We have a police bomb disposal unit waiting for our first two machines, with other forces behind them, so plan on about 30 a year. They need a heavy tracked robot with an arm and a gripper, so that nobody has to walk up to a suspect car or bag. It has to pass a doorway 800 mm clear, ride in a standard lift (1.1 m wide, 1.4 m deep) and stand in a van with 1.75 m of headroom. The van's ramp takes 400 kg. It should climb stairs up to 40° and do 4 km/h on the flat.

The arm must lift 30 kg at full reach straight ahead, at least 1.5 m beyond its own tracks, and 75 kg slung close in. It works from the floor up to 2.5 m, opens to 250 mm, and reaches to either side without shuffling the whole machine about, though it may lift less there. The operator needs to see where it drives and what it grips, also at night. Radio is sometimes forbidden, so it needs another way to be controlled from 200 m. Expect rain, and two hours of mixed work on a charge. The van has a 24 V charger that gives 15 A. A stop on the machine must end all motion, with the arm holding what it has and the pictures staying on.

This is a premium product: reliability comes before price, but don't waste money. Teams must be able to change a track or a battery with hand tools. The first units are promised soon, so avoid waiting for special tooling where you can. We have mills, lathes, a welding bay and assembly benches, and the usual outside firms for castings, forgings, sheet metal, extrusions, mouldings, rubber, printed parts, gears, springs, electronics and finishing.

# The design

**A narrow machine with a long arm**

The doorway limits the width and the arm wants more of it. I settle on 697 mm over the hub bolts, which leaves 51 mm a side for someone steering by camera. Going to 760 mm would add about 30 mm to each side's tipping lever, but leave only 20 mm to steer in.

I budget 330 kg in all: 20 kg for wrist and gripper, 20 kg for the boom, 25 kg for the lower arm with its jacks, and 265 kg below. The worst arm case is 30 kg held 2.44 m ahead of the machine's middle.

**Wheels that move under the load**

Lifting ahead wants the front wheels far forward. Stairs want a sloping nose and support far back. With the front axle 400 mm ahead of the middle, load and arm tip with about 970 Nm. The base resists with 265 kg × 9.81 × 0.5 m = 1,300 Nm, if its centre lies 100 mm behind the middle. But the front wheel then stands 80 mm ahead of the raised idler, so the nose cannot climb a step.

A fixed track with a climbing nose would have its front axle near 190 mm, and would tip under the same load. Flippers outside the belts, 50 mm thick each, would make the machine 797 mm wide. So each row of six wheels hangs on a beam with two unequal links, 285 and 210 mm long. A screw jack draws the beam back about 210 mm and lays the nose at about 45°.

Half the machine's weight on the rear link's 103 mm offset asks about 170 Nm a side, plus drag. The jack gives 4 kN × 270 mm = 1,080 Nm.

**Belts and traction**

A 40° stair takes 330 × 9.81 × sin 40° = 2,080 N. At the sprocket's 78 mm working radius that is 81 Nm a side. The 1 kW gearmotors give 60 Nm continuously and 100 Nm for five minutes. Turning on the spot at a friction of 0.6 needs about 52 Nm. At 150 rpm, 22 teeth of 22.3 mm give 4.4 km/h.

If one wheel on a stair's edge carries a whole side, 1,620 N acts 53 mm out from the beam. In the axle's 20 mm spigot, drilled for an M12 bolt, that is about 126 MPa, easy for tempered 42CrMo4, which yields at about 750 MPa, even with the shoulder's notch and the bolt's preload.

**An arm that fits in a lift**

At full reach the wrist is 1.85 m from the shoulder, so a single rigid boom would not fit the 1.4 m lift. I use an upright lower arm and a boom that extends 600 mm. Both stand on a turret, so the tracks stay still while the arm works sideways. A slip ring in the turret's hollow hub allows endless turning, where a cable loop would need end stops.

The boom is a hexagonal aluminium tube. Its shape stops the inner tube from turning, so no key is needed. At the nose the inner tube carries about 560 Nm, or 52 MPa.

**What each arm joint must hold**

The shoulder needs about 1,370 Nm at full reach. Its 15 kN jack has a lever of 104 mm there, so it gives 1,560 Nm. Even if the two 60 × 30 × 3 mm steel tubes of the lower arm took all of the 1,370 Nm, they would see 98 MPa.

The boom needs about 770 Nm at the elbow, over 120° of travel. One long jack could cover that. I use two short ones in series through a welded rocker, one for dipping and one for lifting, so that a failed jack still leaves part of the movement. They give at least 1,000 and 970 Nm. The price is a second jack of 4.4 kg and the rocker's own weight.

The dip jack fills the middle plane, so the lift jack hangs beside the rocker. At 15 kN its rocker stub sees 95 MPa at the plate and 140 MPa at the journal's root. Its tail pin sees 180 MPa.

The telescope needs about 520 N to raise the load straight up, or about 600 N against guide friction when level. Its screw gives 1,500 N. A greased 16 × 4 mm screw is only just self-locking, so the gearmotor has a wrap-spring brake, which opens only when the motor itself turns and needs no wire. The slung 75 kg, with at most 35 kg that slide along, could pull with 1,080 N. Without any friction that is 0.69 Nm at the screw, and the brake holds 3 Nm. Slewing at full reach across a 10° slope takes about 240 Nm of the drive's 250. The ring's friction or a heavier arm would draw on its peak of 400 Nm: both have to be measured, and a stronger drive fitted if they ask for more than short bursts of that.

**Wrist and gripper**

The load acts 617 mm from the wrist: 182 Nm, plus about 30 Nm for the hand itself. The pitch motor gives 20 Nm × 30 × 0.4 = 240 Nm, which I rate at 235 Nm, through a bought worm pair, and a brake holds it. The swivel gives 240 Nm through a planetary motor and a 3:1 gear pair. Roll has only 30 Nm, enough for 30 kg held about 90 mm off its axis.

Parallel links keep the jaws square from closed to 300 mm. Each pad presses with about 500 N, so holding 30 kg by friction needs a coefficient of 0.3. Loads of 75 kg must hang in a sling, with the hand pointing down. The sling goes over an 8 mm pin through both palm plates, between the open fingers, because round the fingers it could slide off. At the middle of its 24 mm span, 740 N bend the pin to 88 MPa.

**Power, pictures and the stop**

Two 12 V, 75 Ah lead batteries suit the van's charger. Lithium would be lighter, but this weight lies low, where it resists tipping. The traction motors fill the rear of the hull, so the batteries sit behind the front door, although that costs some forward stability. Vents carry off their hydrogen.

A contactor feeds the drives of tracks, turret, arm, gripper and spool, and those that pan and tilt the cameras. The stop button opens its coil circuit. Radio, lamps and cameras have their own fused supply and stay on. Pan and tilt get a fused core apart from it, as on the cameras' supply they would go on moving after a stop. Two cameras sit with the lamps, one on the turret, one on the boom and one on a rear pan and tilt head. When radio is forbidden, a driven reel pays out 250 m of fibre.

The boom's hanging lead runs in a ribbed conduit with enough slack for the full 600 mm. A second slip ring feeds the rolling gripper.

**Making thirty a year**

Most structure is plate cut by laser or water jet: welded 5052 aluminium for the hull, S355 for beams, links and rocker, and 7075 for the shoulder cheeks. The hull's sides are 12 mm thick, which leaves room for M6 threads in their edges. The bosses of beams, links and lower arm are turned with stock in the bore and reamed after welding, so that each pair of bushes lines up.

The boom's tail case and the worm and roll housings are milled from several sides. The swivel case is milled from one side only, and the traction drives' housings are turned. Even the 420 wheels a year are turned from bar: castings would need a pattern and would still need their bearing seats turned. The spool's cover is sintered nylon, without a mould.

The belts are the exception. They need a press mould, because the rubber is vulcanised round an endless aramid ply. Motors, jacks, the slewing ring, cameras and radio are bought.

**Assembly and repair**

The welded hull gets its tray of electrics and its batteries first, then the drives, links, wheels and belts. Deck, turret and slew drive are built on the bench and lowered on. Lower arm, boom, wrist and gripper follow, then the rear deck and the door.

A belt comes off once the idler's carrier is unbolted. That carrier slides 15 mm each way to set the tension. Eight M6 screws free the front door, and each 24 kg battery slides out by its grip.

**Check against the brief**

- **Size:** met, at 1,295 × 697 × 1,560 mm with the arm parked.
- **Mass:** to be tested; the budget is 330 kg against 400, and the first unit must be weighed.
- **Speed:** met, 4.4 km/h.
- **40° stairs:** torque is met for five minutes at a time if the belts' drag stays below the 19 Nm a side left over, which has to be measured; grip, balance and brake holding are to be tested.
- **30 kg at full reach ahead:** met by calculation with the wheels forward and the load's centre between the pads, about 1.95 m beyond the tracks; a tipping test must confirm it. Sideways it is about half: 15 kg and the arm tip with about 760 Nm, against 265 kg × 9.81 × 0.34 m = 880 Nm. The controller must enforce that. With the wheels drawn back the full load would tip the machine, so the controller must also keep the arm in until they are forward, and never draw them back while it is out. This software has yet to be written, and must be proven before release.
- **75 kg close in:** met for the arm's jacks, for balance and for the palm's pin, slung only. Held 0.9 m ahead of the middle with the boom drawn in, it asks about 490 of 970 Nm at the elbow and 1,000 of 1,470 Nm at the shoulder, and tips with under 500 of 1,300 Nm. The pin's 88 MPa compares with 235 MPa for even mild steel.
- **Height and opening:** met, from the floor to about 3.0 m, and 300 mm.
- **Sight:** cameras and lamps are fitted; the views, also at night, are to be tested.
- **Control without radio:** met on the robot, with 250 m of fibre; the operator's console is still to be designed.
- **Two hours and rain:** to be tested.
- **Charging:** met, in place; 75 Ah at 15 A takes at least five hours.
- **Stop:** met for tracks, turret, arm, gripper, spool and the cameras' pan and tilt, and the pictures stay on. The telescope holds by calculation, on its own brake. Missed for reach: the button is on the left rear corner only. A second button, in series, belongs at the front right, inside a guard collar: a load that knocked it would strand the robot beside the suspect bag. Its loop needs two more pins on the main board or a fork in the cable, and a way to the front past the batteries and the right lamp's cable. Both have to be worked out.
- **Repair with hand tools:** met in layout; times are to be tested.
- **Special tooling:** missed for the belt mould, which must be ordered first. The boom's hexagon tube and the arm box's wall need extrusion dies as well if no stock sections fit, and the 48 mm hexagon bores need a broach or wire cutting.
- **Reliability:** not shown; the lives of belts, jacks and worm pair have to be worked out.
- **Cost:** not costed; the bought units have to be quoted first.

Two more weak spots remain. Guide play lets the jaws rock about 6 mm at full extension; most of it is the guide piston's 0.7 mm, so each piston must be milled to its own tube's bore. And a sure hold on wet or oily loads is missed: they may slip at 30 kg. The jaws need bolt-on ledges that carry such a load from below; how deep they must be, and what that costs on thin objects, has to be tried. More than 25 mm each would leave less than 250 mm of the 300 mm opening.

The model that follows has neither the second stop button nor the ledges. One guards against a stop that is out of reach, the other against a falling load, so both hold up its release.

design.py (build123d, millimetres) builds the pieces and their assembly, and ends with product, the parts list, where each made piece names the folder of its shop programs. Part 1 of 5:

FILE: design.py
"""Tracked bomb disposal robot with variable track shape, turret, telescopic boom and gripper.

x points forward, y to the robot's left, z up. The origin is on the floor between the middle road wheels.
"""
import functools
from collections import defaultdict
from contextlib import contextmanager
from math import acos, atan2, cos, degrees, dist, hypot, pi, radians, sin, tan
from types import SimpleNamespace as Sizes

from build123d import *


# ---------------------------------------------------------------- sizes
# Running gear. Points are (x, z); y positions are measured from the middle plane.
TRACK_Y, BELT_W, CARCASS = 290, 106, 8
BELT_TEETH, TOOTH_R = 114, 6
CORD_DEPTH, CORD_W, CORD_T = 3.5, 103, 1.6
TOOTH_SQUEEZE = 1.5  # under a wheel
CLEAT_EVERY, CLEAT_H, CLEAT_ROOT, CLEAT_TIP = 3, 11, 26, 14
LUG_W, LUG_H, GROOVE_W = 14, 15, 18
WHEEL_D, WHEEL_W, RIM_D, WHEEL_PITCH, WHEEL_COUNT = 117, 94, 104, 160, 6
WHEEL_SEAT = 16  # depth of each bearing seat
BELT_R = WHEEL_D / 2 + TOOTH_R - TOOTH_SQUEEZE
AXLE_Z = CLEAT_H + CARCASS + BELT_R
WHEEL_Y = TRACK_Y - WHEEL_W / 2
AXLES = [(WHEEL_PITCH * (k - (WHEEL_COUNT - 1) / 2), AXLE_Z) for k in range(WHEEL_COUNT)]
IDLER, SPROCKET = (320, 336), (-475, 308)
SPROCKET_D, SPROCKET_TEETH, SPROCKET_WEB = 149, 22, (35, 75)
LINK_FEET, LINK_PIVOTS = [(-WHEEL_PITCH, 64), (WHEEL_PITCH, 64)], [(-263, 330), (91, 262)]  # rear and front
LINK_Y, LINK_T, LINK_PIN, LINK_BOSS_D, LINK_BOSS_Y, BEAM_BOSS_END = 200, 15, 30, 42, (198, 234), 262
SHAPE_SWING = 42.5  # of the rear link
BEAM_Y, BEAM_T = 217, 20
SHAPE_ANCHOR, SHAPE_EYE = (-376, 184), (378, 161)
STRUT_SLANT, STRUT_SPAN, STRUT_L, STRUT_EYE_W, STRUT_POST, TAKE_UP = 55, 92, 130, 19, 28, 15
CARRIER_BOLTS, CARRIER_T = [(168, 278), (208, 335)], 20
SPIGOT_D, SPIGOT_FLANGE, SPIGOT_PCD = 36, (74, 10), 58  # of the pins that stand in the hull's sides
DRIVE_PCD, DRIVE_SCREWS = 88, 6

# Hull
HULL_Y, SIDE_T, BELLY_T, BELLY_R = 195, 12, 5, 8
HULL_REAR, HULL_FRONT, HULL_BOTTOM, HULL_TOP, DECK_Z = -555, 230, 110, 388, 400
INNER_Y = HULL_Y - SIDE_T
EDGE_Y = HULL_Y - SIDE_T / 2
BELLY_LINE = [(HULL_FRONT, 116), (-388, 116), (-549, 240), (-549, HULL_TOP)]  # outer face
FLOOR_Z, TRAY_T = BELLY_LINE[0][1] + BELLY_T, 8
TRAY_Z = FLOOR_Z + TRAY_T
TAIL_X, DECK_SPLIT, VISOR_X = -728, -250, 322
GASKET_T, GASKET_FREE, DOOR_T = 2, 2.5, 8  # gaskets are squeezed by a fifth
DOOR_X = HULL_FRONT + GASKET_T
DOOR_BOTTOM, DOOR_BEVEL = BELLY_LINE[0][1], 6  # a stair's edge passes under the door with the wheels drawn back
DECK_SCREWS = [(x, s * EDGE_Y) for x in (-222, -150, 50, 120, 185) for s in (-1, 1)]
HATCH_SCREWS = [(x, s * EDGE_Y) for x in (-530, -400, -272) for s in (-1, 1)]
SEAM_Y, SEAM_INSET = (-EDGE_Y / 3, EDGE_Y / 3), 8  # two screws each draw hatch and door against their cross bars
HATCH_SEAM, DOOR_SEAM = [(DECK_SPLIT - SEAM_INSET, y) for y in SEAM_Y], [(y, HULL_TOP - 10) for y in SEAM_Y]
DOOR_SCREWS = [(s * EDGE_Y, z) for z in (135, 245, 358) for s in (-1, 1)]
TRAY_SCREWS = [(x, s * 160) for x in (-360, -200) for s in (-1, 1)]
SIDE_GLAND, SIDE_CLAMP, VENTS, VENT_D = (-48, 240), (-20, 352), [(-150, 335), (-110, 185)], 46  # the vents are on the left side
REAR_GLANDS, ISOLATOR_AT, CHARGE_AT = [(y, 355) for y in (-45, 0, 45)], (-30, 290), (42, 290)  # (y, z) on the rear plate
HATCH_GLANDS, TAIL_PORT, STOP_BUTTON = [(-372, -48), (-372, 48)], (-696, -185), (-700, 198)
LAMP_W, LAMP_H, LAMP_D, LAMP_R = 130, 104, 61, 6
LAMPS = [(s * 70, 312) for s in (-1, 1)]
LAMP_SOCKET = (0, 38)
BAR_X, BAR_Z, BAR_L, BAR_POST_Y, MEMBER_H = 244, 455, 420, 150, 25
HOOP_X, HOOP_Y, HOOP_D, HOOP_RISE, HOOP_BEND = -282, 140, 10, 62, 30

# Equipment in the hull
BATTERY, BATTERY_PLAY, FOAM_GAP = (260, 168, 210), 2, 8  # cases come up to 2 larger or smaller
BATTERY_AT = [(DOOR_X - FOAM_GAP - BATTERY[0] / 2, s * (BATTERY[1] / 2 + 0.1)) for s in (-1, 1)]
CROSS_BARS = [(85, FLOOR_Z + BATTERY[2] + FOAM_GAP + 10), (HULL_FRONT - 15, HULL_TOP - 10), (DECK_SPLIT, HULL_TOP - 10)]
CONTROLLER_AT, CONTACTOR_AT, FUSE_AT, TRAY_CLAMPS = (-100, -45), (-75, 118), (-150, 122), [(-285, -133), (-285, -167)]
CONTROLLER_FEET, CONTACTOR_FEET, FUSE_FEET = (90, 176), (0, 76), (0, 84)
MAIN_BOARD_AT, HULL_BOARD_AT = (-285, 62), (-285, -62)
BOARD, BOARD_HOLES, STANDOFF_H, BOARD_INLET = (150, 80, 2.4), (140, 70), 8, (56, 12)

# Turret
SLEW_X, TURRET_D, TURRET_Z, TURRET_T = -50, 360, 470, 20
RING_D, RING_BORE, RING_RACE, RING_PCD_OUT, RING_PCD_IN, RING_SCREWS = 325, 190, 257, 300, 215, 12
MODULE, SLEW_TEETH, SLEW_PINION, SLEW_GEAR_Z, SLEW_FACE = 2, 108, 18, 358, 20
PINION_X = SLEW_X - MODULE * (SLEW_TEETH + SLEW_PINION) / 2
HUB_PCD, SLEW_PLATE_Z, SLEW_PLATE_T = 86, 338, 8
SLEW_POST_AT, SLEW_POST, SLEW_POST_PITCH = [(-191, s * 55) for s in (-1, 1)], (78, 15), 62
SLEW_POSTS = [(x + s * SLEW_POST_PITCH / 2, y) for s in (1, -1) for x, y in SLEW_POST_AT]
CHEEK_Y, CHEEK_T, CHEEK_SCREWS_X, CHEEK_DOWELS_X = 68, 15, (-182, -152, 52, 82), (-122, 22)
BOX_AT, BOX, BOX_FLOOR, BOX_LID = (-50, -140), (180, 100, 122), 4, 6
BOX_WALL, BOX_CORNER = 4, 6
BOX_TOP = TURRET_Z + BOX_FLOOR + BOX[2] + BOX_LID
BOX_PILLARS, BOX_FEET = (162, 82), [(-45, 20), (45, 20), (0, -25)]
BOX_GLANDS = [(x, 26) for x in (-54, -27, 0, 27, 54)] + [(x, -26) for x in (0, 54)]
FEED_PORT = (-90, 542)  # through the cheek and the wall of the box
TURRET_CAMERA = (-48, -18)

# Lower arm
SHOULDER, ELBOW = (-30, 570), (-95, 1335)
ARM_TUBE, ARM_CORNER, ARM_Y, ARM_Z = (60, 30, 3), 5, 50, (535, 1145)
HEAD_Y, HEAD_T = 27, 8
SHOULDER_ANCHOR, SHOULDER_EYE = (-160, 660), (-100, 1130)
DIP_ANCHOR, DIP_EYE = (52, 640), (58, 1328)
LIFT_ANCHOR, LIFT_Y = (48, 1268), -98
CRADLE_Y, CRADLE_T, ROCKER_Y, ROCKER_T = 37, 15, 54, 15
BRIDGE_HOLLOW, BRIDGE_HEEL, BRIDGE_KEEL, BRIDGE_SLOT = (-25, 19), (-52, -1), (-21, -15), 24  # from the dip jack's eye
WEB_Z, WEB_T = (900, 1040), 4
EYE_W = 28

# Boom. Its frame lies on its axis, above the elbow pin.
BOOM_PITCH, BOOM_RISE = 2, 72
BOOM_AF, BOOM_WALL, BOOM_CORNER, BOOM_SEAT = 60, 3.5, 7, 59.4  # the seats at both ends are milled
SLIDER_AF, SLIDER_D, SLIDER_BORE, SLIDER_CORE = 48, 54, 34, 33
BOOM_TAIL, BOOM_END, NOSE_L, STROKE = -441, 370, 80, 600
SLIDER_X, SLIDER_PCD = (-392, 441.7), 44
COLLARS_X, CAMERA_COLLAR_X, COLLAR_D, COLLAR_L = (-215, -100, 108), 172, 86, 44
COLLAR_FOOT, COLLAR_SCREW_Z, COLLAR_SCREW_X, CLAMP_Z, CLAMP_Y = -68, -56, 11, 49, 19
LIFT_EYE = (-337, -120)
TAIL_TEETH, TAIL_D, TAIL_L, TAIL_POCKET, TAIL_WALL = 44, 112, 67, 21, 20
TAIL_OFFSET = MODULE * TAIL_TEETH
TAIL_X0 = BOOM_TAIL - TAIL_WALL - TAIL_POCKET
TAIL_MOTOR_PCD = 64
LEAD, NUT_L = 4, 64  # Tr16x4
BOOM_CAMERA_Y, CAMERA_SHELF = 128, 82
COUPLER_AT, BRACKET_Y = (82, 12), 156  # under the camera's shelf

# Wrist. Its frame lies where the pitch axis crosses the boom's.
WRIST_X, WRIST_PITCH, GRIPPER_ROLL = 525, 100, 40
CASE_X, CASE_WALL, YOKE_X, YOKE_T = -113, 8, -78, 12
SWIVEL_TEETH, SWIVEL_PINION, SWIVEL_MOTOR_ANGLE = 60, 20, 205
WORM_MODULE, WORM_TEETH, WORM_D, WORM_FACE, WORM_L = 4, 30, 32, 25, 48
WORM_Z = (WORM_MODULE * WORM_TEETH + WORM_D) / 2
WORM_END, LUG_Y, LUG_T, LUG_SCREW_Z = 54, 14.5, 15, 28
MOTOR_PCD, SWIVEL_MOTOR_SCREWS = 42, 8
FORK_Y, FORK_T, FORK_W = 33, 8, 64
ROLL_MOTOR_X, ROLL_PLATE_T, ROLL_L, ROLL_RING_L = 214, 8, 44, 18
ROLL_X = ROLL_MOTOR_X + ROLL_PLATE_T
FORK_SCREWS = [(ROLL_X + x, s * 25) for x in (22, 36) for s in (-1, 1)]
FORK_COVER_X, FORK_COVER_SCREWS, FORK_PORT_X, COVER_PORT_X = (118, 221), (130, 205), 132, 150

# Gripper. Its frame lies between the finger shafts, y toward the wrist, z out of its face.
FINGER_X, FINGER_TEETH, FINGER_L, FINGER_T = 356, 38, 228, 20
FINGER_PIVOT = MODULE * FINGER_TEETH / 2
GUIDE_OFFSET = (29, 12)
PALM_Z, PALM_T, TONGUE_SCREWS = 12, 8, [(-14, 53), (14, 53)]
FIT_BOLT_D = 9  # the shank of an M8 fit bolt, DIN 609
PALM_POSTS = [(-94, 2), (-74, 132)]
SLING_PIN = (0, -10)  # a sling for 75 kg goes over it, between the fingers
CRANK_R, GRIP_SLANT, GRIP_JACK_L, GRIP_JACK_Z = 50, 41, 200, 62
CRANK_ANGLE = GRIP_SLANT - 78

# Rear deck
SPOOL, SPOOL_D, SPOOL_Y, STAND_T = (-505, 522), 208, 130, 10
SPOOL_BOX = (-615, -435, 600)  # rear, front, top
SPOOL_COVER_SCREWS = [(x, z) for x in (-603, -447) for z in (422, 505, 570)]
HEAD_AT, HEAD_TILT, TILT_RISE, HEAD_RISE = (-476, -212), 25, 54, 72
SHELF_T, SHELF_SCREWS_X = 10, (-580, -460)
MAST_X, MAST_Y, POST_TOP, TIE_Z, MAST_TOP = -645, 205, 684, 650, 1010
RADIO_AT = (-696, 0)
WIND_X, WIND_RAIL, WIND_TRAVEL, WIND_EYE_Z, WIND_PORT_Y = -637, (36, 360, 40), 120, 530, -60

# Screw jacks: closed length between the eyes, stroke, and the sizes of tube, rod, gearbox and motor
ARM_JACK = dict(tube=42, rod=28, wide=52, box=50, motor=50, can=120, offset=62, eye=EYE_W)
SHOULDER_JACK = Sizes(closed=428, stroke=250, tube_end=390, foot_pin=25, pin=20, side_socket=False, **ARM_JACK)
DIP_JACK = Sizes(closed=569, stroke=120, tube_end=328, foot_pin=20, pin=25, side_socket=True, **ARM_JACK)
LIFT_JACK = Sizes(closed=347, stroke=132, tube_end=315, foot_pin=25, pin=25, side_socket=True, **ARM_JACK)
SHAPE_JACK = Sizes(closed=531, stroke=224, tube_end=472, foot_pin=20, side_socket=False, tube=48, rod=28, wide=72, box=84, motor=66, can=128, offset=78, pin=20, eye=EYE_W)
GRIP_JACK = Sizes(closed=190, stroke=40, tube_end=166, foot_pin=12, side_socket=False, tube=38, rod=20, wide=50, box=40, motor=46, can=75, offset=52, pin=12, eye=20)

# Fits and fasteners
RUN, TIGHT, SNUG = 0.04, 0.01, 0.02  # off a running shaft, on a bearing's shaft (k5), off its seat (N7)
BREAK, BACKLASH = 0.5, 0.12  # lead-in chamfer, play of a gear
PITCH = {3: 0.5, 4: 0.7, 5: 0.8, 6: 1, 8: 1.25, 10: 1.5, 12: 1.75, 16: 2}
CLEAR = {3: 3.4, 4: 4.5, 5: 5.5, 6: 6.6, 8: 9, 10: 11, 12: 13.5, 16: 17.5}
HEAD = {3: 5.5, 4: 7, 5: 8.5, 6: 10, 8: 13, 10: 16}
KEYS = {12: (4, 4, 2.5), 14: (5, 5, 3), 16: (5, 5, 3), 20: (6, 6, 3.5), 25: (8, 7, 4), 30: (8, 7, 4)}  # DIN 6885: width, height, depth in the shaft
BUSH_FLANGE, WELD_PLAY, BORE_STOCK = 1.5, 0.1, 1
DOWEL_SEAT, DOWEL_SLIP = 7.97, 8.02  # the two holes of an 8 mm dowel

ALU, ALU_SHEET, ALU_HARD = "aluminium 6061-T6", "aluminium 5052-H32", "aluminium 7075-T6"
STEEL, ALLOY, STAINLESS, BRONZE = "structural steel S355", "alloy steel 42CrMo4", "stainless steel 304", "phosphor bronze"
BLACK, CHARCOAL, NAVY, GREY = "#1b1b1d paint", "#2e2c2b paint", "#1d1f33 paint", "#404245 paint"
OLIVE, GREEN, CREAM, RUBBER, ZINC = "#5c5e3c plastic", "#4c6b44 paint", "#d5d1c6 paint", "#3b3937 rubber", "zinc steel"

# ---------------------------------------------------------------- frames and patterns
X, Y, Z = Vector(1, 0, 0), Vector(0, 1, 0), Vector(0, 0, 1)
CUT, HERE, FLIP = Mode.SUBTRACT, Location(), Rot(180, 0, 0)
FOOT = (Align.CENTER, Align.CENTER, Align.MIN)


def at(point, z=Z, x=None):
    """A frame at a point, with its z axis given."""
    z = Vector(z)
    return Plane(point, x or (Y if abs(z.X) > 0.5 else X), z).location


def side(y):
    """For a plate drawn in side view: its face z = 0 lies at y, and it grows toward -y."""
    return at((0, y, 0), -Y)


def pair(inner, thick):
    """The right and the left copy of a plate drawn in side view."""
    return [side(-inner), side(inner + thick)]


def out(point, y, s):
    """A frame at (x, z), y from the middle on side s, that points outward."""
    return at((point[0], s * y, point[1]), Y * s)


def along(x, y=0, z=0):
    """A frame that points forward; its x and y are the robot's y and z."""
    return at((x, y, z), X)


def polar(r, angle, centre=(0, 0)):
    return (centre[0] + r * cos(radians(angle)), centre[1] + r * sin(radians(angle)))


def heading(a, b):
    return degrees(atan2(b[1] - a[1], b[0] - a[0]))


def circle_of(pcd, count, start=0, centre=(0, 0)):
    return [polar(pcd / 2, start + 360 * k / count, centre) for k in range(count)]


def corners(w, h, centre=(0, 0)):
    return [(centre[0] + i * w / 2, centre[1] + j * h / 2) for i in ((-1, 1) if w else (0,)) for j in ((-1, 1) if h else (0,))]


def above(points, z, frame=HERE):
    return [frame * Pos(x, y, z) for x, y in points]


def below(points, z=0, frame=HERE):
    return [frame * Pos(x, y, z) * FLIP for x, y in points]


def spot(frame, x=0, y=0, z=0):
    return [round(v, 3) for v in (frame * Pos(x, y, z)).position]


def way(frame, local=Z):
    return [round(v, 6) for v in (frame * Pos(local)).position - frame.position]


BOOM = Pos(ELBOW[0], 0, ELBOW[1]) * Rot(0, -BOOM_PITCH, 0) * Pos(0, 0, BOOM_RISE)
WRIST = BOOM * Pos(WRIST_X, 0, 0)
HAND = WRIST * Rot(0, WRIST_PITCH, 0)
GRIPPER = HAND * Rot(GRIPPER_ROLL, 0, 0) * at((FINGER_X, 0, 0), Z, Y)
SWIVEL_MOTOR = polar(MODULE * (SWIVEL_TEETH + SWIVEL_PINION) / 2, SWIVEL_MOTOR_ANGLE)
CASE_SCREWS = [polar(67.5, a) for a in (-70, -15, 42, 138, 165, 250)]
CASE_DOWELS, CASE_DOWEL_DEPTH = circle_of(146, 2, 57), 14  # they pass the swivel's torque from the case to the yoke
STRUT_TOP = polar(STRUT_SPAN, STRUT_SLANT, LINK_PIVOTS[1])
GRIP_EYE = polar(CRANK_R, CRANK_ANGLE, (-FINGER_PIVOT, 0))
GRIP_ANCHOR = polar(GRIP_JACK_L, GRIP_SLANT, GRIP_EYE)
PAN = Pos(*HEAD_AT, SPOOL_BOX[2] + SHELF_T)
TILT = PAN * Pos(0, 0, TILT_RISE) * Rot(0, HEAD_TILT, 0)

# ---------------------------------------------------------------- pieces and their features
PIECES, FEATURES, BUILDING = {}, defaultdict(list), []


def piece(make, entry, name=None):
    """Enters a piece in the parts list, and keeps its list of features for the machines' programs."""
    name = name or make.__name__[5:].replace("_", " ").capitalize()
    PIECES[name] = entry

    @functools.cache
    def build():
        BUILDING.append(name)
        part = make()
        BUILDING.pop()
        return part

    build.piece = name
    return build


def made(material, finish, **more):
    return lambda make: piece(make, dict(folder=make.__name__[5:], material=material, finish=finish, **more))


def bought(what, finish, grams, material="steel", **more):
    return lambda make: piece(make, dict(bought=what, finish=finish, grams=grams, material=material, **more))


def note(kind, **sizes):
    FEATURES[BUILDING[-1]].append(Sizes(kind=kind, **sizes))


def tangents(circles):
    """The straight lines round circles (x, y, r) taken anticlockwise; a negative r is a hollow."""
    lines = []
    for a, b in zip(circles, circles[1:] + circles[:1]):
        normal = heading(a, b) - degrees(acos((a[2] - b[2]) / dist(a[:2], b[:2])))
        lines.append((polar(a[2], normal, a), polar(b[2], normal, b), normal))
    return lines


def lobed(*circles):
    """A sketch wrapped round circles; r = 0 is a sharp corner."""
    lines = tangents(list(circles))
    with BuildSketch() as sketch:
        with BuildLine():
            for circle, (_, arrive, before), (leave, end, after) in zip(circles, lines[-1:] + lines, lines):
                turn = (after - before) % 360 if circle[2] > 0 else -((before - after) % 360)
                if dist(arrive, leave) > 1e-6:
                    ThreePointArc(arrive, polar(circle[2], before + turn / 2, circle), leave)
                Line(leave, end)
        make_face()
    return sketch.sketch


def outline(points, r=0):
    with BuildSketch() as sketch:
        with BuildLine():
            Polyline(*points, close=True)
        make_face()
        if r:
            fillet(sketch.vertices(), r)
    return sketch.sketch


def panel(w, h, r=0, centre=(0, 0)):
    a, b, c, d = corners(w, h, centre)
    return outline([a, c, d, b], r)


def disc(d, centre=(0, 0)):
    with BuildSketch() as sketch:
        with Locations(centre):
            Circle(d / 2)
    return sketch.sketch


def hexagon(flats, r=0):
    return outline(circle_of(flats / cos(pi / 6), 6), r)


def involute(module, teeth):
    """The outline of a 20 degree gear, with a tooth on +x."""
    pitch_r, pressure = module * teeth / 2, radians(20)
    base, root, tip = pitch_r * cos(pressure), pitch_r - 1.25 * module, pitch_r + module

    def half(r):
        a = acos(min(base / r, 1))
        return degrees((pi * module / 2 - BACKLASH) / (2 * pitch_r) + tan(pressure) - pressure - tan(a) + a)

    start = max(base, root)
    radii = (start, (start + tip) / 2, tip)
    with BuildSketch() as sketch:
        edges = []
        for k in range(teeth):
            a = 360 * k / teeth
            for s in (-1, 1):
                edges.append(Edge.make_three_point_arc(*(polar(r, a + s * half(r)) for r in radii)))
                if start > root:
                    edges.append(Edge.make_line(polar(root, a + s * half(root)), polar(start, a + s * half(start))))
            edges.append(Edge.make_three_point_arc(*(polar(tip, a + s * half(tip)) for s in (-1, 0, 1))))
            edges.append(Edge.make_line(polar(root, a + half(root)), polar(root, a + 360 / teeth - half(root))))
        make_face(edges)
    note("teeth", module=module, teeth=teeth)
    return sketch.sketch


def pad(sketch, z0, z1, mode=Mode.ADD, frame=HERE):
    extrude(frame * Pos(0, 0, z0) * sketch, z1 - z0, dir=way(frame), mode=mode)


def block(x, y, z, mode=Mode.ADD):
    with Locations((x[0], y[0], z[0])):
        Box(x[1] - x[0], y[1] - y[0], z[1] - z[0], align=Align.MIN, mode=mode)


def barrel(d, z0, z1, *frames, mode=Mode.ADD):
    with Locations(*(frame * Pos(0, 0, z0) for frame in frames or [HERE])):
        Cylinder(d / 2, z1 - z0, align=FOOT, mode=mode)


def stepped(steps, sign, edge):
    """(r, z) along steps of (diameter, length); each corner that stands out is chamfered. sign is -1 in a bore."""
    points, z = [], 0
    for k, (d, length) in enumerate(steps):
        for end, other, inward in ((z, k - 1, 1), (z + length, k + 1, -1)):
            rise = sign * (d - steps[other][0]) / 2 if 0 <= other < len(steps) else edge
            c = min(edge, rise)
            points += [(d / 2 - sign * c, end), (d / 2, end + inward * edge)][::inward] if c > 0 else [(d / 2, end)]
        z += length
    return [p for p, q in zip(points, points[1:] + [(-1, 0)]) if dist(p, q) > 1e-6]


def turned(outside, inside=(), edge=BREAK, mouth=None):
    """A round body from z = 0 upward, by steps of (diameter, length). mouth: the bore's chamfer, if it differs."""
    skin = stepped(outside, 1, edge)
    bore = stepped(inside, -1, mouth or edge) if inside else [(0, 0), (0, skin[-1][1])]
    revolve(Plane.XZ * outline(skin + bore[::-1]), Axis.Z)
    note("turned", skin=skin, bore=bore if inside else [])


def holes(frames, d, depth, ream=False, counter=None, sink=None, blind=False):
    """Drilled holes, each going down from its frame. counter: (diameter, depth); sink: diameter."""
    barrel(d, -depth, 0, *frames, mode=CUT)
    if counter:
        barrel(counter[0], -counter[1], 0, *frames, mode=CUT)
    sink = sink or (d + 2 * BREAK if ream else None)
    if sink:
        with Locations(*(frame * FLIP for frame in frames)):
            Cone(sink / 2, d / 2, (sink - d) / 2, align=FOOT, mode=CUT)
    for frame in frames:
        note("hole", frame=frame, d=d, depth=depth, ream=ream, counter=counter, sink=sink, tap=None, blind=blind)


def clear(frames, m, depth, head=None):
    """Clearance holes for screws of size m; head: "sunk" or "bored"."""
    holes(frames, CLEAR[m], depth, counter=(HEAD[m] + 1.5, m + 0.5) if head == "bored" else None, sink=2.24 * m if head == "sunk" else None)


def tapped(frames, m, depth, through=False, pitch=None):
    """Tapped holes; a blind one is drilled two pitches deeper, and ends in the drill's point."""
    pitch = pitch or PITCH[m]
    core, drilled = m - pitch, depth if through else depth + 2 * pitch
    section = [(0, 0), (m / 2, 0), (m / 2, -depth)]
    section += [(0, -depth)] if through else [(core / 2, -depth), (core / 2, -drilled), (0, -drilled - 0.3 * core)]
    cutter = Solid.revolve((Plane.XZ * outline(section)).face(), 360, Axis.Z)
    with Locations(*frames):
        add(cutter, mode=CUT)
    for frame in frames:
        note("hole", frame=frame, d=core, depth=drilled, ream=False, counter=None, sink=None, tap=m, pitch=pitch, thread=depth, blind=not through)


def hex_bore(flats, z0, z1):
    """A hexagon broached from a round hole 1 mm smaller."""
    pad(hexagon(flats + 0.05), z0, z1, CUT)
    note("hex", flats=flats + 0.05, z=(z0, z1))


def hex_seat(flats, z0, z1, turn=0):
    """Six flats milled on a shaft."""
    pad(disc(2 * flats) - hexagon(flats), z0, z1, CUT, Rot(0, 0, turn))


def keyway(d, z0, z1, frame=HERE):
    """A broached keyway toward +x in a bore of diameter d."""
    w, h, sunk = KEYS[d]
    reach = d / 2 + h - sunk + 0.3
    pad(panel(reach, w, centre=(reach / 2, 0)), z0, z1, CUT, frame)
    note("keyway", w=w, reach=reach, z=(z0, z1), frame=frame)


def key_frame(d, z):
    """The middle of a keyseat's floor, on the +x side of a shaft along z."""
    return at((d / 2 - KEYS[d][2], 0, z), X, Z)


def key_outline(d, length):
    r = KEYS[d][0] / 2
    return lobed((r - length / 2, 0, r), (length / 2 - r, 0, r))


def keyseat(d, z, length):
    pad(key_outline(d, length), 0, KEYS[d][1], CUT, key_frame(d, z))
    note("keyseat", d=d, z=z, length=length, w=KEYS[d][0], depth=KEYS[d][2])


def sockets(*frames, d=12):
    """Round sockets of bought units, each standing 10 out of its frame."""
    barrel(d, -2, 10, *frames)
    barrel(d - 4, 3, 10, *frames, mode=CUT)


POLE_H, TERMINAL_T = 7, 2


def poles(frames):
    """M8 terminal studs of bought units; each nut leaves room for two cable lugs."""
    barrel(16, 0, POLE_H, *frames)
    barrel(8, 0, POLE_H + 12, *frames)
    for frame in frames:
        pad(hexagon(13), POLE_H + 2 * TERMINAL_T, POLE_H + 10.5, frame=frame)


def sleeve(d, bore, length):
    with BuildPart() as part:
        turned([(d, length)], [(bore, length)])
    return part.part


def welded_boss(d, bore, length):
    """Turned with stock in its bore; both bush seats are reamed in one pass after welding."""
    with BuildPart() as part:
        turned([(d, length)], [(bore - 2 * BORE_STOCK, length)], mouth=BORE_STOCK + BREAK)
        holes([Pos(0, 0, length)], bore, length, ream=True)
    return part.part


def headed_pin(d, grip, m=12, head=5):
    """A pivot pin: its head lies on z = 0, and a bolt in its far end keeps it in."""
    with BuildPart() as part:
        turned([(d + 10, head), (d - RUN, grip)])
        tapped([Pos(0, 0, head + grip)], m, 2 * m)
    return part.part


def stub(steps, m=12, depth=24):
    """A stepped axle with a bolt in each end."""
    with BuildPart() as part:
        turned(steps)
        tapped([FLIP, Pos(0, 0, sum(length for _, length in steps))], m, depth)
    return part.part


def spur(teeth, face, bore, boss=()):
    """A gear blank with its teeth; boss is (diameter, length) above the face."""
    tip, high = MODULE * (teeth + 2), face + (boss[1] if boss else 0)
    pad(involute(MODULE, teeth), 0, face)
    if boss:
        barrel(boss[0], face, high)
    barrel(bore, 0, high, mode=CUT)
    note("turned", skin=stepped([(tip, face), *([boss] if boss else [])], 1, 0), bore=stepped([(bore, high)], -1, 0))


# ---------------------------------------------------------------- standard parts
@functools.cache
def screw(kind, m, length):
    standard = {"Cap": "ISO4762", "Button": "ISO7380", "Sunk": "ISO10642"}[kind]

    def make():
        with BuildPart() as part:
            barrel(m, -length, 0)
            top = {"Cap": m, "Button": 0.55 * m, "Sunk": 0}[kind]
            if kind == "Cap":
                barrel(HEAD[m], 0, m)
            elif kind == "Button":
                Cone(0.875 * m, 0.5 * m, top, align=FOOT)
            else:
                Cone(1.12 * m, m / 2, 0.62 * m, rotation=(180, 0, 0), align=FOOT)
            pad(hexagon(0.8 * m if kind == "Cap" else 0.62 * m), top - 0.4 * m, top, CUT)
        return part.part

    return piece(make, dict(bought=f"{standard} M{m}x{length}", finish="stainless steel"), f"{kind} screw M{m}x{length}")


@functools.cache
def flange_bolt(m, length):
    flats, high, flange = {6: (10, 6.6, 14.2), 8: (13, 8.1, 18), 12: (16, 11.5, 26.6), 16: (21, 14.4, 35)}[m]

    def make():
        with BuildPart() as part:
            barrel(m, -length, 0)
            barrel(flange, 0, high / 4)
            pad(hexagon(flats), 0, high)
        return part.part

    thread = dict(male=True, d=m, pitch=PITCH[m], to=[0, 0, -length]) | {"from": [0, 0, 0]}
    entry = dict(bought=f"hex flange bolt M{m} x {length}, class 8.8, zinc plated, DIN 6921", material="steel", finish=ZINC, threads=[thread])
    return piece(make, entry, f"Flange bolt M{m}x{length}")


@functools.cache
def bush(d, length):
    def make():
        with BuildPart() as part:
            barrel(d + 3, -length + BUSH_FLANGE, 0)
            barrel(d + 10, 0, BUSH_FLANGE)
            barrel(d, -length, BUSH_FLANGE, mode=CUT)
        return part.part

    entry = dict(bought=f"flanged plain bush {d} x {d + 3} x {length}, flange {d + 10}, wrapped bronze", material="bronze", finish="bronze")
    return piece(make, entry, f"Bush {d}x{int(length)}")


@functools.cache
def key(d, length):
    w, h, _ = KEYS[d]

    def make():
        with BuildPart() as part:
            pad(key_outline(d, length), 0, h)
        return part.part

    return piece(make, dict(bought=f"parallel key DIN6885 A {w} x {h} x {length}, steel C45", material="steel C45", finish="steel"), f"Key {w}x{length}")


@functools.cache
def bearing(number, ring):
    bore, race, d, wide = {"6004": (20, 27, 42, 12), "6005": (25, 32, 47, 12), "6006": (30, 38, 55, 13), "7001": (12, 17, 28, 8), "7302": (15, 23, 42, 13)}[number]
    kind = "sealed angular contact ball bearing" if number[0] == "7" else "sealed ball bearing"
    what = f"BEARING {number}" if number in ("6004", "6005") else f"{kind} {number}, {bore} x {d} x {wide}"

    def make():
        with BuildPart() as part:
            barrel(race if ring == "inner" else d, 0, wide)
            barrel(bore if ring == "inner" else race + 0.1, 0, wide, mode=CUT)
        return part.part

    return piece(make, dict(bought=what, material="bearing steel", finish="steel"), f"Bearing {number} {ring}")


@bought("ISO4035 M16", ZINC, 18)
def make_lock_nut():
    with BuildPart() as part:
        pad(hexagon(24), 0, 8)
        barrel(16, 0, 8, mode=CUT)
    return part.part


GLAND_H, CABLE_D, FEED_D, CLIP_H, CLIP_REACH = 24, 6.5, 8.8, 14, 8
LEAD_D, LEAD_CLIP = 11.6, (11, 11)  # a battery lead, and where it lies in its clamp
GLAND_THREAD = [{"male": True, "d": 16, "pitch": 1.5, "from": [0, 0, 0], "to": [0, 0, -6]}]


def cable_gland(bore):
    with BuildPart() as part:
        barrel(16, -6, GLAND_H)
        pad(hexagon(19), 0, 4)
        pad(hexagon(19), 8, 19)
        barrel(bore, -6, GLAND_H, mode=CUT)
    return part.part


@bought("brass cable gland M16 x 1.5, IP68, for cables of 4.5 to 9", "nickel", 22, "brass", threads=GLAND_THREAD)
def make_cable_gland():
    return cable_gland(CABLE_D)


@bought("brass cable gland M16 x 1.5, IP68, for cables of 6 to 10", "nickel", 21, "brass", threads=GLAND_THREAD)
def make_feed_gland():  # the only opening of the turret plate
    return cable_gland(FEED_D)


def cable_clamp(*ways, bore=CABLE_D):
    """The screw is on z, and the cables run along y."""
    left, right = min(-5, ways[0] * CLIP_REACH - 6), CLIP_REACH + 6
    with BuildPart() as part:
        pad(lobed((left, 0, 0), (right, 0, 0), (right - 2, CLIP_H + 4, 2), (left + 2, CLIP_H + 4, 2)), -6, 6, frame=side(0))
        barrel(bore, -6, 6, *(side(0) * Pos(s * CLIP_REACH, CLIP_H) for s in ways), mode=CUT)
        clear([Pos(0, 0, CLIP_H + 6)], 3, CLIP_H + 6)
    return part.part


@bought("hinged stand-off clamp for one cable of 6.5, M3", "black plastic", 4, "PA6")
def make_cable_clamp():
    return cable_clamp(1)


@bought("hinged stand-off clamp for two cables of 6.5, M3", "black plastic", 6, "PA6")
def make_twin_clamp():
    return cable_clamp(-1, 1)


@bought("hinged stand-off clamp for one cable of 12, M3", "black plastic", 6, "PA6")
def make_battery_clamp():
    with BuildPart() as part:
        pad(lobed((-5, 0, 0), (20, 0, 0), (18, CLIP_H + 4, 2), (-3, CLIP_H + 4, 2)), -6, 6, frame=side(0))
        barrel(LEAD_D, -6, 6, side(0) * Pos(LEAD_CLIP), mode=CUT)
        clear([Pos(0, 0, CLIP_H + 6)], 3, CLIP_H + 6)
    return part.part


COUPLER_SOCKETS = [at((12, s * 10, 11), Y * s) for s in (-1, 1)]


@bought("M12 power coupler with a mounting foot, 4 poles, M3", "black plastic", 35, "PA6")
def make_lead_coupler():
    with BuildPart() as part:
        pad(panel(26, 20, 3, (8, 0)), 0, CLIP_H + 6)
        sockets(*COUPLER_SOCKETS)
        clear([Pos(0, 0, CLIP_H + 6)], 3, CLIP_H + 6)
    return part.part


@bought("sleeve grommet, bore 9, for a hole of 14", "black rubber", 1, "rubber EPDM")
def make_feed_grommet():
    with BuildPart() as part:
        barrel(14, -6, 0)
        barrel(18, 0, 2)
        barrel(9, -6, 2, mode=CUT)
    return part.part


@bought("sleeve grommet, bore 21, for a hole of 26", "black rubber", 3, "rubber EPDM")
def make_edge_grommet():
    with BuildPart() as part:
        barrel(26, -10, 0)
        barrel(32, 0, 2)
        barrel(21, -10, 2, mode=CUT)
    return part.part


def jack_case(j):
    """Foot eye at the origin, pin along y, tube along z, motor toward -x."""
    low = j.foot_pin / 2 + 13
    with BuildPart() as part:
        pad(panel(j.offset + j.wide, j.wide, j.wide / 4, (-j.offset / 2, 0)), low, low + j.box)
        chamfer(part.edges().filter_by(Plane.XY), 2)
        barrel(j.motor, low + j.box, low + j.box + j.can, Pos(-j.offset, 0))
        chamfer(part.edges().sort_by(Axis.Z)[-1], 4)
        barrel(j.motor + 2, low + j.box + j.can - 26, low + j.box + j.can - 20, Pos(-j.offset, 0))
        barrel(j.tube, low + j.box, j.tube_end)
        barrel(j.tube + 3, j.tube_end - 16, j.tube_end)  # wiper cap
        r = j.foot_pin / 2 + 8
        pad(lobed((0, 0, r), (r, low + 2, 0), (-r, low + 2, 0)), -j.eye / 2, j.eye / 2, frame=side(0))
        barrel(j.foot_pin, -j.eye, j.eye, side(0), mode=CUT)
        barrel(j.rod + 0.1, 50, j.tube_end, mode=CUT)
        sockets(jack_socket(j))
    return part.part


def jack_socket(j):
    """On the side of the gearbox, or on the motor's end."""
    low = j.foot_pin / 2 + 13
    return at((0, -j.wide / 2, low + j.box - 18), -Y) if j.side_socket else Pos(-j.offset, 0, low + j.box + j.can)


def jack_rod(j):
    """Eye at the origin, pin along y, rod toward -z."""
    with BuildPart() as part:
        barrel(j.rod, 50 - j.closed, -j.pin - 4)
        barrel(j.rod - 6, -j.pin - 4, 0)
        barrel(j.pin + 14, -j.eye / 2, j.eye / 2, side(0))
        barrel(j.pin, -j.eye, j.eye, side(0), mode=CUT)
    return part.part


def keyed_shaft(d, length, key_length, inside=12):
    """A gearmotor's output shaft with its key; the gearbox face is z = 0."""
    w, h, _ = KEYS[d]
    with BuildPart() as part:
        barrel(d, -inside, length)
        pad(key_outline(d, key_length), 0, h, frame=key_frame(d, length - 1 - key_length / 2))
    return part.part


def hollow_shaft(d, bore, z0, z1):
    with BuildPart() as part:
        barrel(d, z0, z1)
        barrel(bore, z0, z1, mode=CUT)
        keyway(bore, z0, z1)
    return part.part


# ---------------------------------------------------------------- hull
VENT_SCREWS, ISOLATOR_SCREWS = corners(62, 0), corners(50, 0)
REAR_PLATE = at((BELLY_LINE[-1][0], 0, 0), X)


def hull_side(vents):
    with BuildPart() as part:
        pad(lobed((HULL_FRONT, HULL_TOP, 0), (HULL_REAR, HULL_TOP, 0), (HULL_REAR + 14, 244, 14), (-385, HULL_BOTTOM + 14, 14), (HULL_FRONT, HULL_BOTTOM, 0)), 0, SIDE_T)
        barrel(64.3, 0, SIDE_T, Pos(SPROCKET), mode=CUT)
        clear(above(circle_of(DRIVE_PCD, DRIVE_SCREWS, 0, SPROCKET), SIDE_T), 8, SIDE_T)
        for point in LINK_PIVOTS + [SHAPE_ANCHOR]:
            holes(above([point], SIDE_T), SPIGOT_D, SIDE_T, ream=True)
            screws = circle_of(SPIGOT_PCD, 4, 45, point)
            clear(below(screws) if vents else above(screws, SIDE_T), 8, SIDE_T, "sunk")
        tapped(above(CARRIER_BOLTS, SIDE_T), 12, SIDE_T, True)
        clear(above(CROSS_BARS, SIDE_T), 8, SIDE_T)
        tapped(above([SIDE_GLAND], SIDE_T), 16, SIDE_T, True, 1.5)
        tapped(above([SIDE_CLAMP], SIDE_T), 3, SIDE_T, True)
        tapped([at((x, HULL_TOP, SIDE_T / 2), Y) for x, y in DECK_SCREWS + HATCH_SCREWS if y > 0], 6, 16)
        tapped([at((HULL_FRONT, z, SIDE_T / 2), X) for y, z in DOOR_SCREWS if y > 0], 6, 13)
        for vent in vents:
            barrel(VENT_D, 0, SIDE_T, Pos(vent), mode=CUT)
            tapped(above(VENT_SCREWS, SIDE_T, Pos(vent)), 5, SIDE_T, True)
    return part.part


@made(ALU_SHEET, NAVY)
def make_right_hull_side():
    return hull_side([])


@made(ALU_SHEET, NAVY)
def make_left_hull_side():
    return hull_side(VENTS)


VENT_UNIT = "hooded battery vent, 12 cm2, with a gasket and a porous disc that stops water and flame"


@bought(VENT_UNIT, "black plastic", 36, "PA6")
def make_hull_vent():  # air comes in low and takes the batteries' hydrogen out high
    with BuildPart() as part:
        pad(panel(74, 56, 6), 0, 3)
        pad(panel(48, 52, 5), 3, 18)
        barrel(40, 0, 16, mode=CUT)
        block((-20, 20), (-26, 0), (3, 16), CUT)
        clear(above(VENT_SCREWS, 3), 5, 3)
    return part.part


@bought(VENT_UNIT, "white plastic", 4, "PTFE")
def make_vent_disc():
    with BuildPart() as part:
        barrel(40, 0, 3)
    return part.part


def folded(line, thick, radius):
    """The section of a bent sheet; line is its outer face, and every bend turns right."""
    ways = [heading(a, b) for a, b in zip(line, line[1:])]
    inner = [polar(thick, ways[0] - 90, line[0])]
    for point, a, b in zip(line[1:], ways, ways[1:]):
        turn = (a - b) % 360
        inner.append(polar(thick / cos(radians(turn / 2)), a - 90 - turn / 2, point))
    inner.append(polar(thick, ways[-1] - 90, line[-1]))
    with BuildSketch() as sketch:
        with BuildLine():
            FilletPolyline(*line, radius=radius + thick)
            FilletPolyline(*inner, radius=radius)
            Line(line[0], inner[0])
            Line(line[-1], inner[-1])
        make_face()
    note("folded", line=line, thick=thick, radius=radius)
    return sketch.sketch


@made(ALU_SHEET, NAVY)
def make_belly():
    with BuildPart() as part:
        pad(folded(BELLY_LINE, BELLY_T, BELLY_R), -INNER_Y, INNER_Y, frame=side(0))
        clear(above(TRAY_SCREWS, FLOOR_Z), 6, BELLY_T)
        tapped(below(REAR_GLANDS, 0, REAR_PLATE), 16, BELLY_T, True, 1.5)
        holes(below([ISOLATOR_AT, CHARGE_AT], 0, REAR_PLATE), 22.3, BELLY_T)  # IEC 60947-5-1 panel holes
        clear(below(ISOLATOR_SCREWS, 0, REAR_PLATE * Pos(ISOLATOR_AT)), 6, BELLY_T)
    return part.part


@made(ALU, "aluminium")
def make_floor_tray():  # carries the electrics and locates the batteries
    back, front, half = BATTERY_AT[0][0] - BATTERY[0] / 2, HULL_FRONT - 15, BATTERY[1] + BATTERY_PLAY + 0.5
    with BuildPart() as part:
        pad(outline([(-376, -177), (front, -177), (front, -half), (back, -half), (back, half), (front, half), (front, 177), (-376, 177)]), 0, TRAY_T)
        tapped(above(TRAY_SCREWS, TRAY_T), 6, TRAY_T, True)
        tapped(above(corners(*CONTROLLER_FEET, CONTROLLER_AT) + corners(*CONTACTOR_FEET, CONTACTOR_AT) + corners(*FUSE_FEET, FUSE_AT), TRAY_T), 5, TRAY_T, True)
        tapped(above(corners(*BOARD_HOLES, MAIN_BOARD_AT) + corners(*BOARD_HOLES, HULL_BOARD_AT) + TRAY_CLAMPS, TRAY_T), 3, TRAY_T, True)
    return part.part


@made(ALU, BLACK)
def make_deck():
    thick, centre = DECK_Z - HULL_TOP, (SLEW_X, 0)
    with BuildPart() as part:
        pad(lobed((DECK_SPLIT, -HULL_Y, 0), (VISOR_X - 15, 15 - HULL_Y, 15), (VISOR_X - 15, HULL_Y - 15, 15), (DECK_SPLIT, HULL_Y, 0)), 0, thick)
        barrel(120, 0, thick, Pos(centre), mode=CUT)
        clear(above(DECK_SCREWS, thick), 6, thick)
        tapped(above(circle_of(RING_PCD_OUT, RING_SCREWS, 0, centre), thick), 10, thick, True)
        tapped(above(SLEW_POSTS + corners(0, 2 * BAR_POST_Y + 50, (BAR_X, 0)), thick), 8, thick, True)
        holes(above(OUTER_DOWELS, thick, Pos(centre)) + above(SLEW_POST_AT, thick), DOWEL_SEAT, thick, ream=True)
    return part.part


STAND_SCREWS, WIND_SCREWS = corners(120, 2 * SPOOL_Y + STAND_T, (SPOOL[0], 0)), corners(0, 320)


@made(ALU, BLACK)
def make_rear_hatch():
    thick, wing, front = DECK_Z - HULL_TOP - GASKET_T, MAST_Y + 22, DECK_SPLIT - 0.5
    half = [(TAIL_X, -wing), (MAST_X + 25, -wing), (MAST_X + 60, -HULL_Y), (front, -HULL_Y)]
    with BuildPart() as part:
        pad(outline(half + [(x, -y) for x, y in half[::-1]], 4), 0, thick)
        barrel(22.3, 0, thick, Pos(STOP_BUTTON), mode=CUT)  # IEC 60947-5-1 panel hole
        barrel(26, 0, thick, Pos(TAIL_PORT), Pos(WIND_X, WIND_PORT_Y), mode=CUT)
        clear(above(WIND_SCREWS, thick, Pos(WIND_X, 0)), 6, thick)
        clear(above(HATCH_SCREWS + HATCH_SEAM + STAND_SCREWS + corners(0, 100, RADIO_AT), thick), 6, thick)
        clear(above(corners(0, 2 * MAST_Y, (MAST_X, 0)), thick), 12, thick)
        holes(above(corners(0, 2 * HOOP_Y, (HOOP_X, 0)), thick), HOOP_D + 0.3, thick)
        tapped(above(HATCH_GLANDS, thick), 16, thick, True, 1.5)
    return part.part


@made("rubber EPDM", "black rubber")
def make_hatch_gasket():
    long, centre = DECK_SPLIT - HULL_REAR, ((DECK_SPLIT + HULL_REAR) / 2, 0)
    with BuildPart() as part:
        pad(panel(long, 2 * HULL_Y, 2, centre), 0, GASKET_FREE)
        pad(panel(long - 28, 2 * HULL_Y - 32, 4, centre), 0, GASKET_FREE, CUT)
        clear(above(HATCH_SCREWS + HATCH_SEAM, GASKET_FREE), 6, GASKET_FREE)
    return part.part


@bought("self-centring bonded seal M6, 10 x 1", "black rubber", 0.4, "rubber NBR")
def make_bonded_seal():  # its steel ring sets the squeeze of the lip; both are drawn as one
    with BuildPart() as part:
        barrel(10, 0, 1)
        barrel(8.4, -0.15, 1.15)
        barrel(6, -0.15, 1.15, mode=CUT)
    return part.part


DOOR = (2 * HULL_Y - 1, HULL_TOP - DOOR_BOTTOM - 1)
DOOR_AT = (0, (HULL_TOP + DOOR_BOTTOM) / 2)
LAMP_SCREWS, BEZEL_SCREWS = corners(LAMP_W - 10, 0), corners(LAMP_W - 10, LAMP_H - 10)


@made(ALU, "#14171f paint")
def make_battery_door():
    low = DOOR_AT[1] - DOOR[1] / 2
    with BuildPart() as part:
        pad(panel(*DOOR, 4, DOOR_AT), 0, DOOR_T)
        pad(outline([(low, DOOR_T - DOOR_BEVEL), (low + DOOR_BEVEL, DOOR_T), (low, DOOR_T)]), -HULL_Y, HULL_Y, CUT, along(0))
        clear(above(DOOR_SCREWS + DOOR_SEAM, DOOR_T), 6, DOOR_T)
        for lamp in LAMPS:
            barrel(20, 0, DOOR_T, Pos(lamp) * Pos(LAMP_SOCKET), mode=CUT)
            clear(below(LAMP_SCREWS, 0, Pos(lamp)), 5, DOOR_T, "sunk")
    return part.part


@made("rubber EPDM", "black rubber")
def make_door_gasket():
    with BuildPart() as part:
        pad(panel(*DOOR, 4, DOOR_AT), 0, GASKET_FREE)
        pad(panel(DOOR[0] - 28, DOOR[1] - 20, 2, DOOR_AT), 0, GASKET_FREE, CUT)
        barrel(14, 0, GASKET_FREE, *above(DOOR_SEAM, 0))
        clear(above(DOOR_SCREWS + DOOR_SEAM, GASKET_FREE), 6, GASKET_FREE)
    return part.part


@made(ALU, CHARCOAL)
def make_lamp_housing():
    with BuildPart() as part:
        pad(panel(LAMP_W, LAMP_H, LAMP_R), 0, LAMP_D)
        pad(panel(LAMP_W - 20, LAMP_H - 10, 9), 5, LAMP_D, CUT)
        holes(above([LAMP_SOCKET], 5), 16, 5)
        tapped(above(BEZEL_SCREWS, LAMP_D), 4, 9)
        tapped(below(LAMP_SCREWS), 5, 10)
    return part.part


@bought("LED flood lamp 24 V 12 W with drive camera, M12 socket", "#55564a paint", 380, "aluminium")
def make_lamp_module():
    with BuildPart() as part:
        pad(panel(LAMP_W - 20.4, LAMP_H - 10.4, 9), 5, LAMP_D)
        with Locations(*below([(x, -18) for x in (-35, 0, 35)], LAMP_D)):
            Cone(16, 5, 14, align=FOOT, mode=CUT)
        barrel(16, LAMP_D - 6, LAMP_D, Pos(0, 33), mode=CUT)
        sockets(*below([LAMP_SOCKET], 5))
    return part.part


@made("acrylic", "clear")
def make_lamp_window():
    with BuildPart() as part:
        pad(panel(LAMP_W, LAMP_H, LAMP_R), 0, 3)
        clear(above(BEZEL_SCREWS, 3), 4, 3)
    return part.part


@made(ALU, "#55534c paint")
def make_lamp_bezel():
    with BuildPart() as part:
        pad(panel(LAMP_W, LAMP_H, LAMP_R), 0, 3)
        pad(panel(LAMP_W - 18, 58, 10, (0, -16)), 0, 3, CUT)
        pad(panel(LAMP_W - 30, 26, 5, (0, 33)), 0, 3, CUT)
        clear(above(BEZEL_SCREWS, 3), 4, 3)
    return part.part


@made(ALU, CHARCOAL)
def make_front_member():
    with BuildPart() as part:
        block((-15, 15), (-HULL_Y, HULL_Y), (0, MEMBER_H))
        clear(above(corners(0, 2 * BAR_POST_Y + 50), MEMBER_H), 8, MEMBER_H)
        tapped(above(corners(0, 2 * BAR_POST_Y), MEMBER_H), 6, 16)
        tapped([along(15, y, MEMBER_H / 2) for y in (-105, -35, 35, 105)], 10, 18)  # tool mounts
    return part.part


BAR_D = 16


@made(ALU, CHARCOAL)
def make_bar_post():
    return sleeve(12, CLEAR[6], BAR_Z - BAR_D / 2 - DECK_Z - MEMBER_H)

@made(ALU, GREY)
def make_front_bar():
    with BuildPart() as part:
        barrel(BAR_D, 0, BAR_L)
        holes([at((BAR_D / 2, 0, BAR_L / 2 + s * BAR_POST_Y), X) for s in (-1, 1)], CLEAR[6], BAR_D, counter=(10.5, 4))
        tapped([FLIP, Pos(0, 0, BAR_L)], 8, 15)
    return part.part


@bought("ball knob 22 mm with M8 stud", GREY, 14, "bakelite", threads=[{"male": True, "d": 8, "pitch": 1.25, "from": [0, 0, 0], "to": [0, 0, -12]}])
def make_bar_knob():
    with BuildPart() as part:
        with Locations((0, 0, 9)):
            Sphere(11)
        split(bisect_by=Plane.XY)
        barrel(8, -12, 0)
    return part.part


HOOP_KNEE = 18
HOOP_PATH = [(0, -HOOP_Y, -10), (0, -HOOP_Y, HOOP_KNEE), (-62, -HOOP_Y, HOOP_RISE)]
HOOP_PATH += [(x, -y, z) for x, y, z in HOOP_PATH[::-1]]


@made("aluminium 6061-T4", BLACK)
def make_guard_hoop():
    with BuildPart() as part:
        with BuildLine() as path:
            FilletPolyline(*HOOP_PATH, radius=HOOP_BEND)
        sweep(Pos(HOOP_PATH[0]) * disc(HOOP_D), path.wire())
    return part.part


# ---------------------------------------------------------------- running gear
BELT_WHEELS = [(*p, BELT_R) for p in (AXLES[0], AXLES[-1], IDLER)] + [(*SPROCKET, SPROCKET_D / 2)]
BELT_RUNS = tangents(BELT_WHEELS)
WRAP_MIDDLE = (BELT_RUNS[2][2] + (BELT_RUNS[3][2] - BELT_RUNS[2][2]) % 360 / 2) % 360


def belt_stations():
    """A frame on the belt's inner face at each tooth, x outward; the first lies in the middle of the sprocket's wrap."""
    legs = []
    for wheel, (_, _, before), (start, end, after) in zip(BELT_WHEELS, BELT_RUNS[-1:] + BELT_RUNS, BELT_RUNS):
        turn = (after - before) % 360
        legs.append((radians(turn) * (wheel[2] + CORD_DEPTH), wheel, before, turn))
        legs.append((dist(start, end), wheel, after, 0))
    total, frames = sum(leg[0] for leg in legs), []
    for k in range(BELT_TEETH):
        s = (k * total / BELT_TEETH - legs[-1][0] - legs[-2][0] / 2) % total
        for length, wheel, normal, turn in legs:
            if s <= length:
                normal += turn * s / length
                frames.append(Pos(polar(0 if turn else s, normal + 90, polar(wheel[2], normal, wheel))) * Rot(0, 0, normal))
                break
            s -= length
    return frames


def belt_line(offset):
    return lobed(*((x, z, r + offset) for x, z, r in BELT_WHEELS))


def cord_ply(mode):
    """It stands on the floor of the belt's mould."""
    pad(belt_line(CORD_DEPTH + CORD_T / 2) - belt_line(CORD_DEPTH - CORD_T / 2), -BELT_W / 2, CORD_W - BELT_W / 2, mode)


@bought("endless aramid cord ply 103 x 1.6, 2540 round: 60 turns of dipped 1.2 mm cord in skim rubber, 75 kN", RUBBER, 520, "aramid", flexible=True)
def make_track_cords():  # they stretch 0.1% at the drive's peak pull of 2.6 kN
    with BuildPart() as part:
        cord_ply(Mode.ADD)
    return part.part


@made("rubber NR", RUBBER)
def make_track_belt():  # vulcanised round its cords
    teeth, top = belt_stations(), CARCASS + CLEAT_H
    cleat = outline([(3, -CLEAT_ROOT / 2), (top, -CLEAT_TIP / 2), (top, CLEAT_TIP / 2), (3, CLEAT_ROOT / 2)])
    lug = outline([(2, -10), (2, 10), (-LUG_H, 5), (-LUG_H, -5)])
    with BuildPart() as part:
        with BuildSketch():
            add(belt_line(CARCASS))
            add(belt_line(0), mode=CUT)
            with Locations(*teeth):
                Circle(TOOTH_R)
            with Locations(*teeth[::CLEAT_EVERY]):
                add(cleat)
        extrude(amount=BELT_W / 2, both=True)
        with BuildSketch():
            with Locations(*teeth[::CLEAT_EVERY]):
                add(lug)
        extrude(amount=LUG_W / 2, both=True)
        cord_ply(CUT)
    return part.part


TREAD_W, TYRE_BORE = (WHEEL_W - GROOVE_W) / 2, RIM_D + 0.1  # room for the glue


@made(ALU, GREY)
def make_road_wheel():
    seat = [(84, 2), (42 - SNUG, WHEEL_SEAT - 2)]  # bearing 6004
    with BuildPart() as part:
        turned([(RIM_D, TREAD_W), (64, GROOVE_W), (RIM_D, TREAD_W)], [*seat, (36, WHEEL_W - 2 * WHEEL_SEAT), *seat[::-1]])
    return part.part


@made("TPU", "#4b4a48 rubber")
def make_wheel_tyre():
    with BuildPart() as part:
        barrel(WHEEL_D, 0, TREAD_W)
        barrel(TYRE_BORE, 0, TREAD_W, mode=CUT)
    return part.part


BEARING_Y = WHEEL_Y + WHEEL_SEAT - 12
AXLE_STEPS = [(26, BEARING_Y - BEAM_Y - BEAM_T), (20 + TIGHT, 2 * (TRACK_Y - BEARING_Y))]


@made(ALLOY, "steel")
def make_wheel_axle():
    return stub([(20 - RUN, BEAM_T - 0.5), *AXLE_STEPS])


def welded_pin(steps, m):
    """Its first step is welded into a plate, and its far end takes a bolt."""
    with BuildPart() as part:
        turned(steps)
        tapped([Pos(0, 0, sum(length for _, length in steps))], m, 2 * m)
    return part.part


STUB_D = 32  # of the pins that are welded into beam and carrier


@made(STEEL, "steel")
def make_idler_axle():
    return welded_pin([(STUB_D - WELD_PLAY, BEARING_Y - 5 - HULL_Y), (26, 5), AXLE_STEPS[1]], 12)


LINK_AXLE_END = BEAM_BOSS_END + BUSH_FLANGE + 0.3


@made(STEEL, "steel")
def make_link_axle():  # reaches between two wheels, and its bolt ends short of the belt's guide lugs
    return welded_pin([(LINK_PIN - RUN, LINK_AXLE_END - LINK_Y)], 16)


HUB_CAP_T = 4


@made(ALU, GREY)
def make_hub_cap():
    with BuildPart() as part:
        turned([(26, HUB_CAP_T - 1.6), (83, 1.6)], [(CLEAR[12], HUB_CAP_T)], edge=0.3)
    return part.part


@made(ALU, "aluminium")
def make_bearing_spacer():
    return sleeve(26, 20.5, WHEEL_W - 2 * WHEEL_SEAT)


@made(STEEL, BLACK)
def make_wheel_beam():
    r = 28
    with BuildPart() as part:
        pad(lobed((*AXLES[0], r), (*LINK_FEET[0], 34), (*LINK_FEET[1], 34), (*AXLES[-1], r), (*SHAPE_EYE, 29), (SHAPE_EYE[0] - 90, AXLE_Z + r + 50, -50)), 0, BEAM_T)
        holes(above(AXLES, BEAM_T), 20, BEAM_T, ream=True)
        holes(above(LINK_FEET, BEAM_T), LINK_BOSS_D, BEAM_T)
        holes(above([SHAPE_EYE], BEAM_T), STUB_D, BEAM_T)
    return part.part


@made(STEEL, BLACK)
def make_beam_boss():  # welded into the beam's hole; its two bushes take the track's tilting moment
    return welded_boss(LINK_BOSS_D - WELD_PLAY, LINK_PIN + 3, BEAM_BOSS_END - BEAM_Y)


@made(STEEL, BLACK)
def make_link_boss():
    return welded_boss(LINK_BOSS_D - WELD_PLAY, LINK_PIN + 3, LINK_BOSS_Y[1] - LINK_BOSS_Y[0])


def swing_link(foot, pivot):
    """The two links differ, so that the beam's nose rises as it is drawn back."""
    waist = polar(dist(foot, pivot) / 2, heading(foot, pivot), foot)
    with BuildPart() as part:
        pad(lobed((*foot, 23), (*waist, 23)) + lobed((*waist, 23), (*pivot, 32)), 0, LINK_T)
        holes(above([foot], LINK_T), LINK_PIN, LINK_T, ream=True)
        holes(above([pivot], LINK_T), LINK_BOSS_D, LINK_T)
    return part.part


@made(STEEL, BLACK)
def make_swing_link():
    return swing_link(LINK_FEET[0], LINK_PIVOTS[0])


@made(STEEL, BLACK)
def make_front_link():
    return swing_link(LINK_FEET[1], LINK_PIVOTS[1])


def hull_pin(shoulder, journal, m):
    """Goes through the hull's side from within, and is screwed to it by its flange."""
    steps = [SPIGOT_FLANGE, (SPIGOT_D - RUN, shoulder - INNER_Y), journal]
    with BuildPart() as part:
        turned(steps)
        tapped([Pos(0, 0, sum(length for _, length in steps))], m, 2 * m)
        tapped(below(circle_of(SPIGOT_PCD, 4, 45)), 8, SPIGOT_FLANGE[1], True)
    return part.part


PIVOT_Y = (LINK_BOSS_Y[0] - BUSH_FLANGE - 0.2, LINK_BOSS_Y[1] + BUSH_FLANGE + 0.2)


@made(ALLOY, "steel")
def make_link_pivot():
    return hull_pin(PIVOT_Y[0], (LINK_PIN - RUN, PIVOT_Y[1] - PIVOT_Y[0]), 16)


PIVOT_WASHER_T = 3
STRUT_Y = PIVOT_Y[1] + PIVOT_WASHER_T + STRUT_EYE_W / 2


@bought("large washer M16, 17 x 50 x 3, ISO 7093", "yellow zinc steel", 41)
def make_pivot_washer():
    with BuildPart() as part:
        barrel(50, 0, PIVOT_WASHER_T)
        barrel(17, 0, PIVOT_WASHER_T, mode=CUT)
    return part.part


CAP_T = 4


@made(STAINLESS, "stainless steel")
def make_end_cap():
    with BuildPart() as part:
        barrel(38, 0, CAP_T)
        clear([Pos(0, 0, CAP_T)], 12, CAP_T)
    return part.part
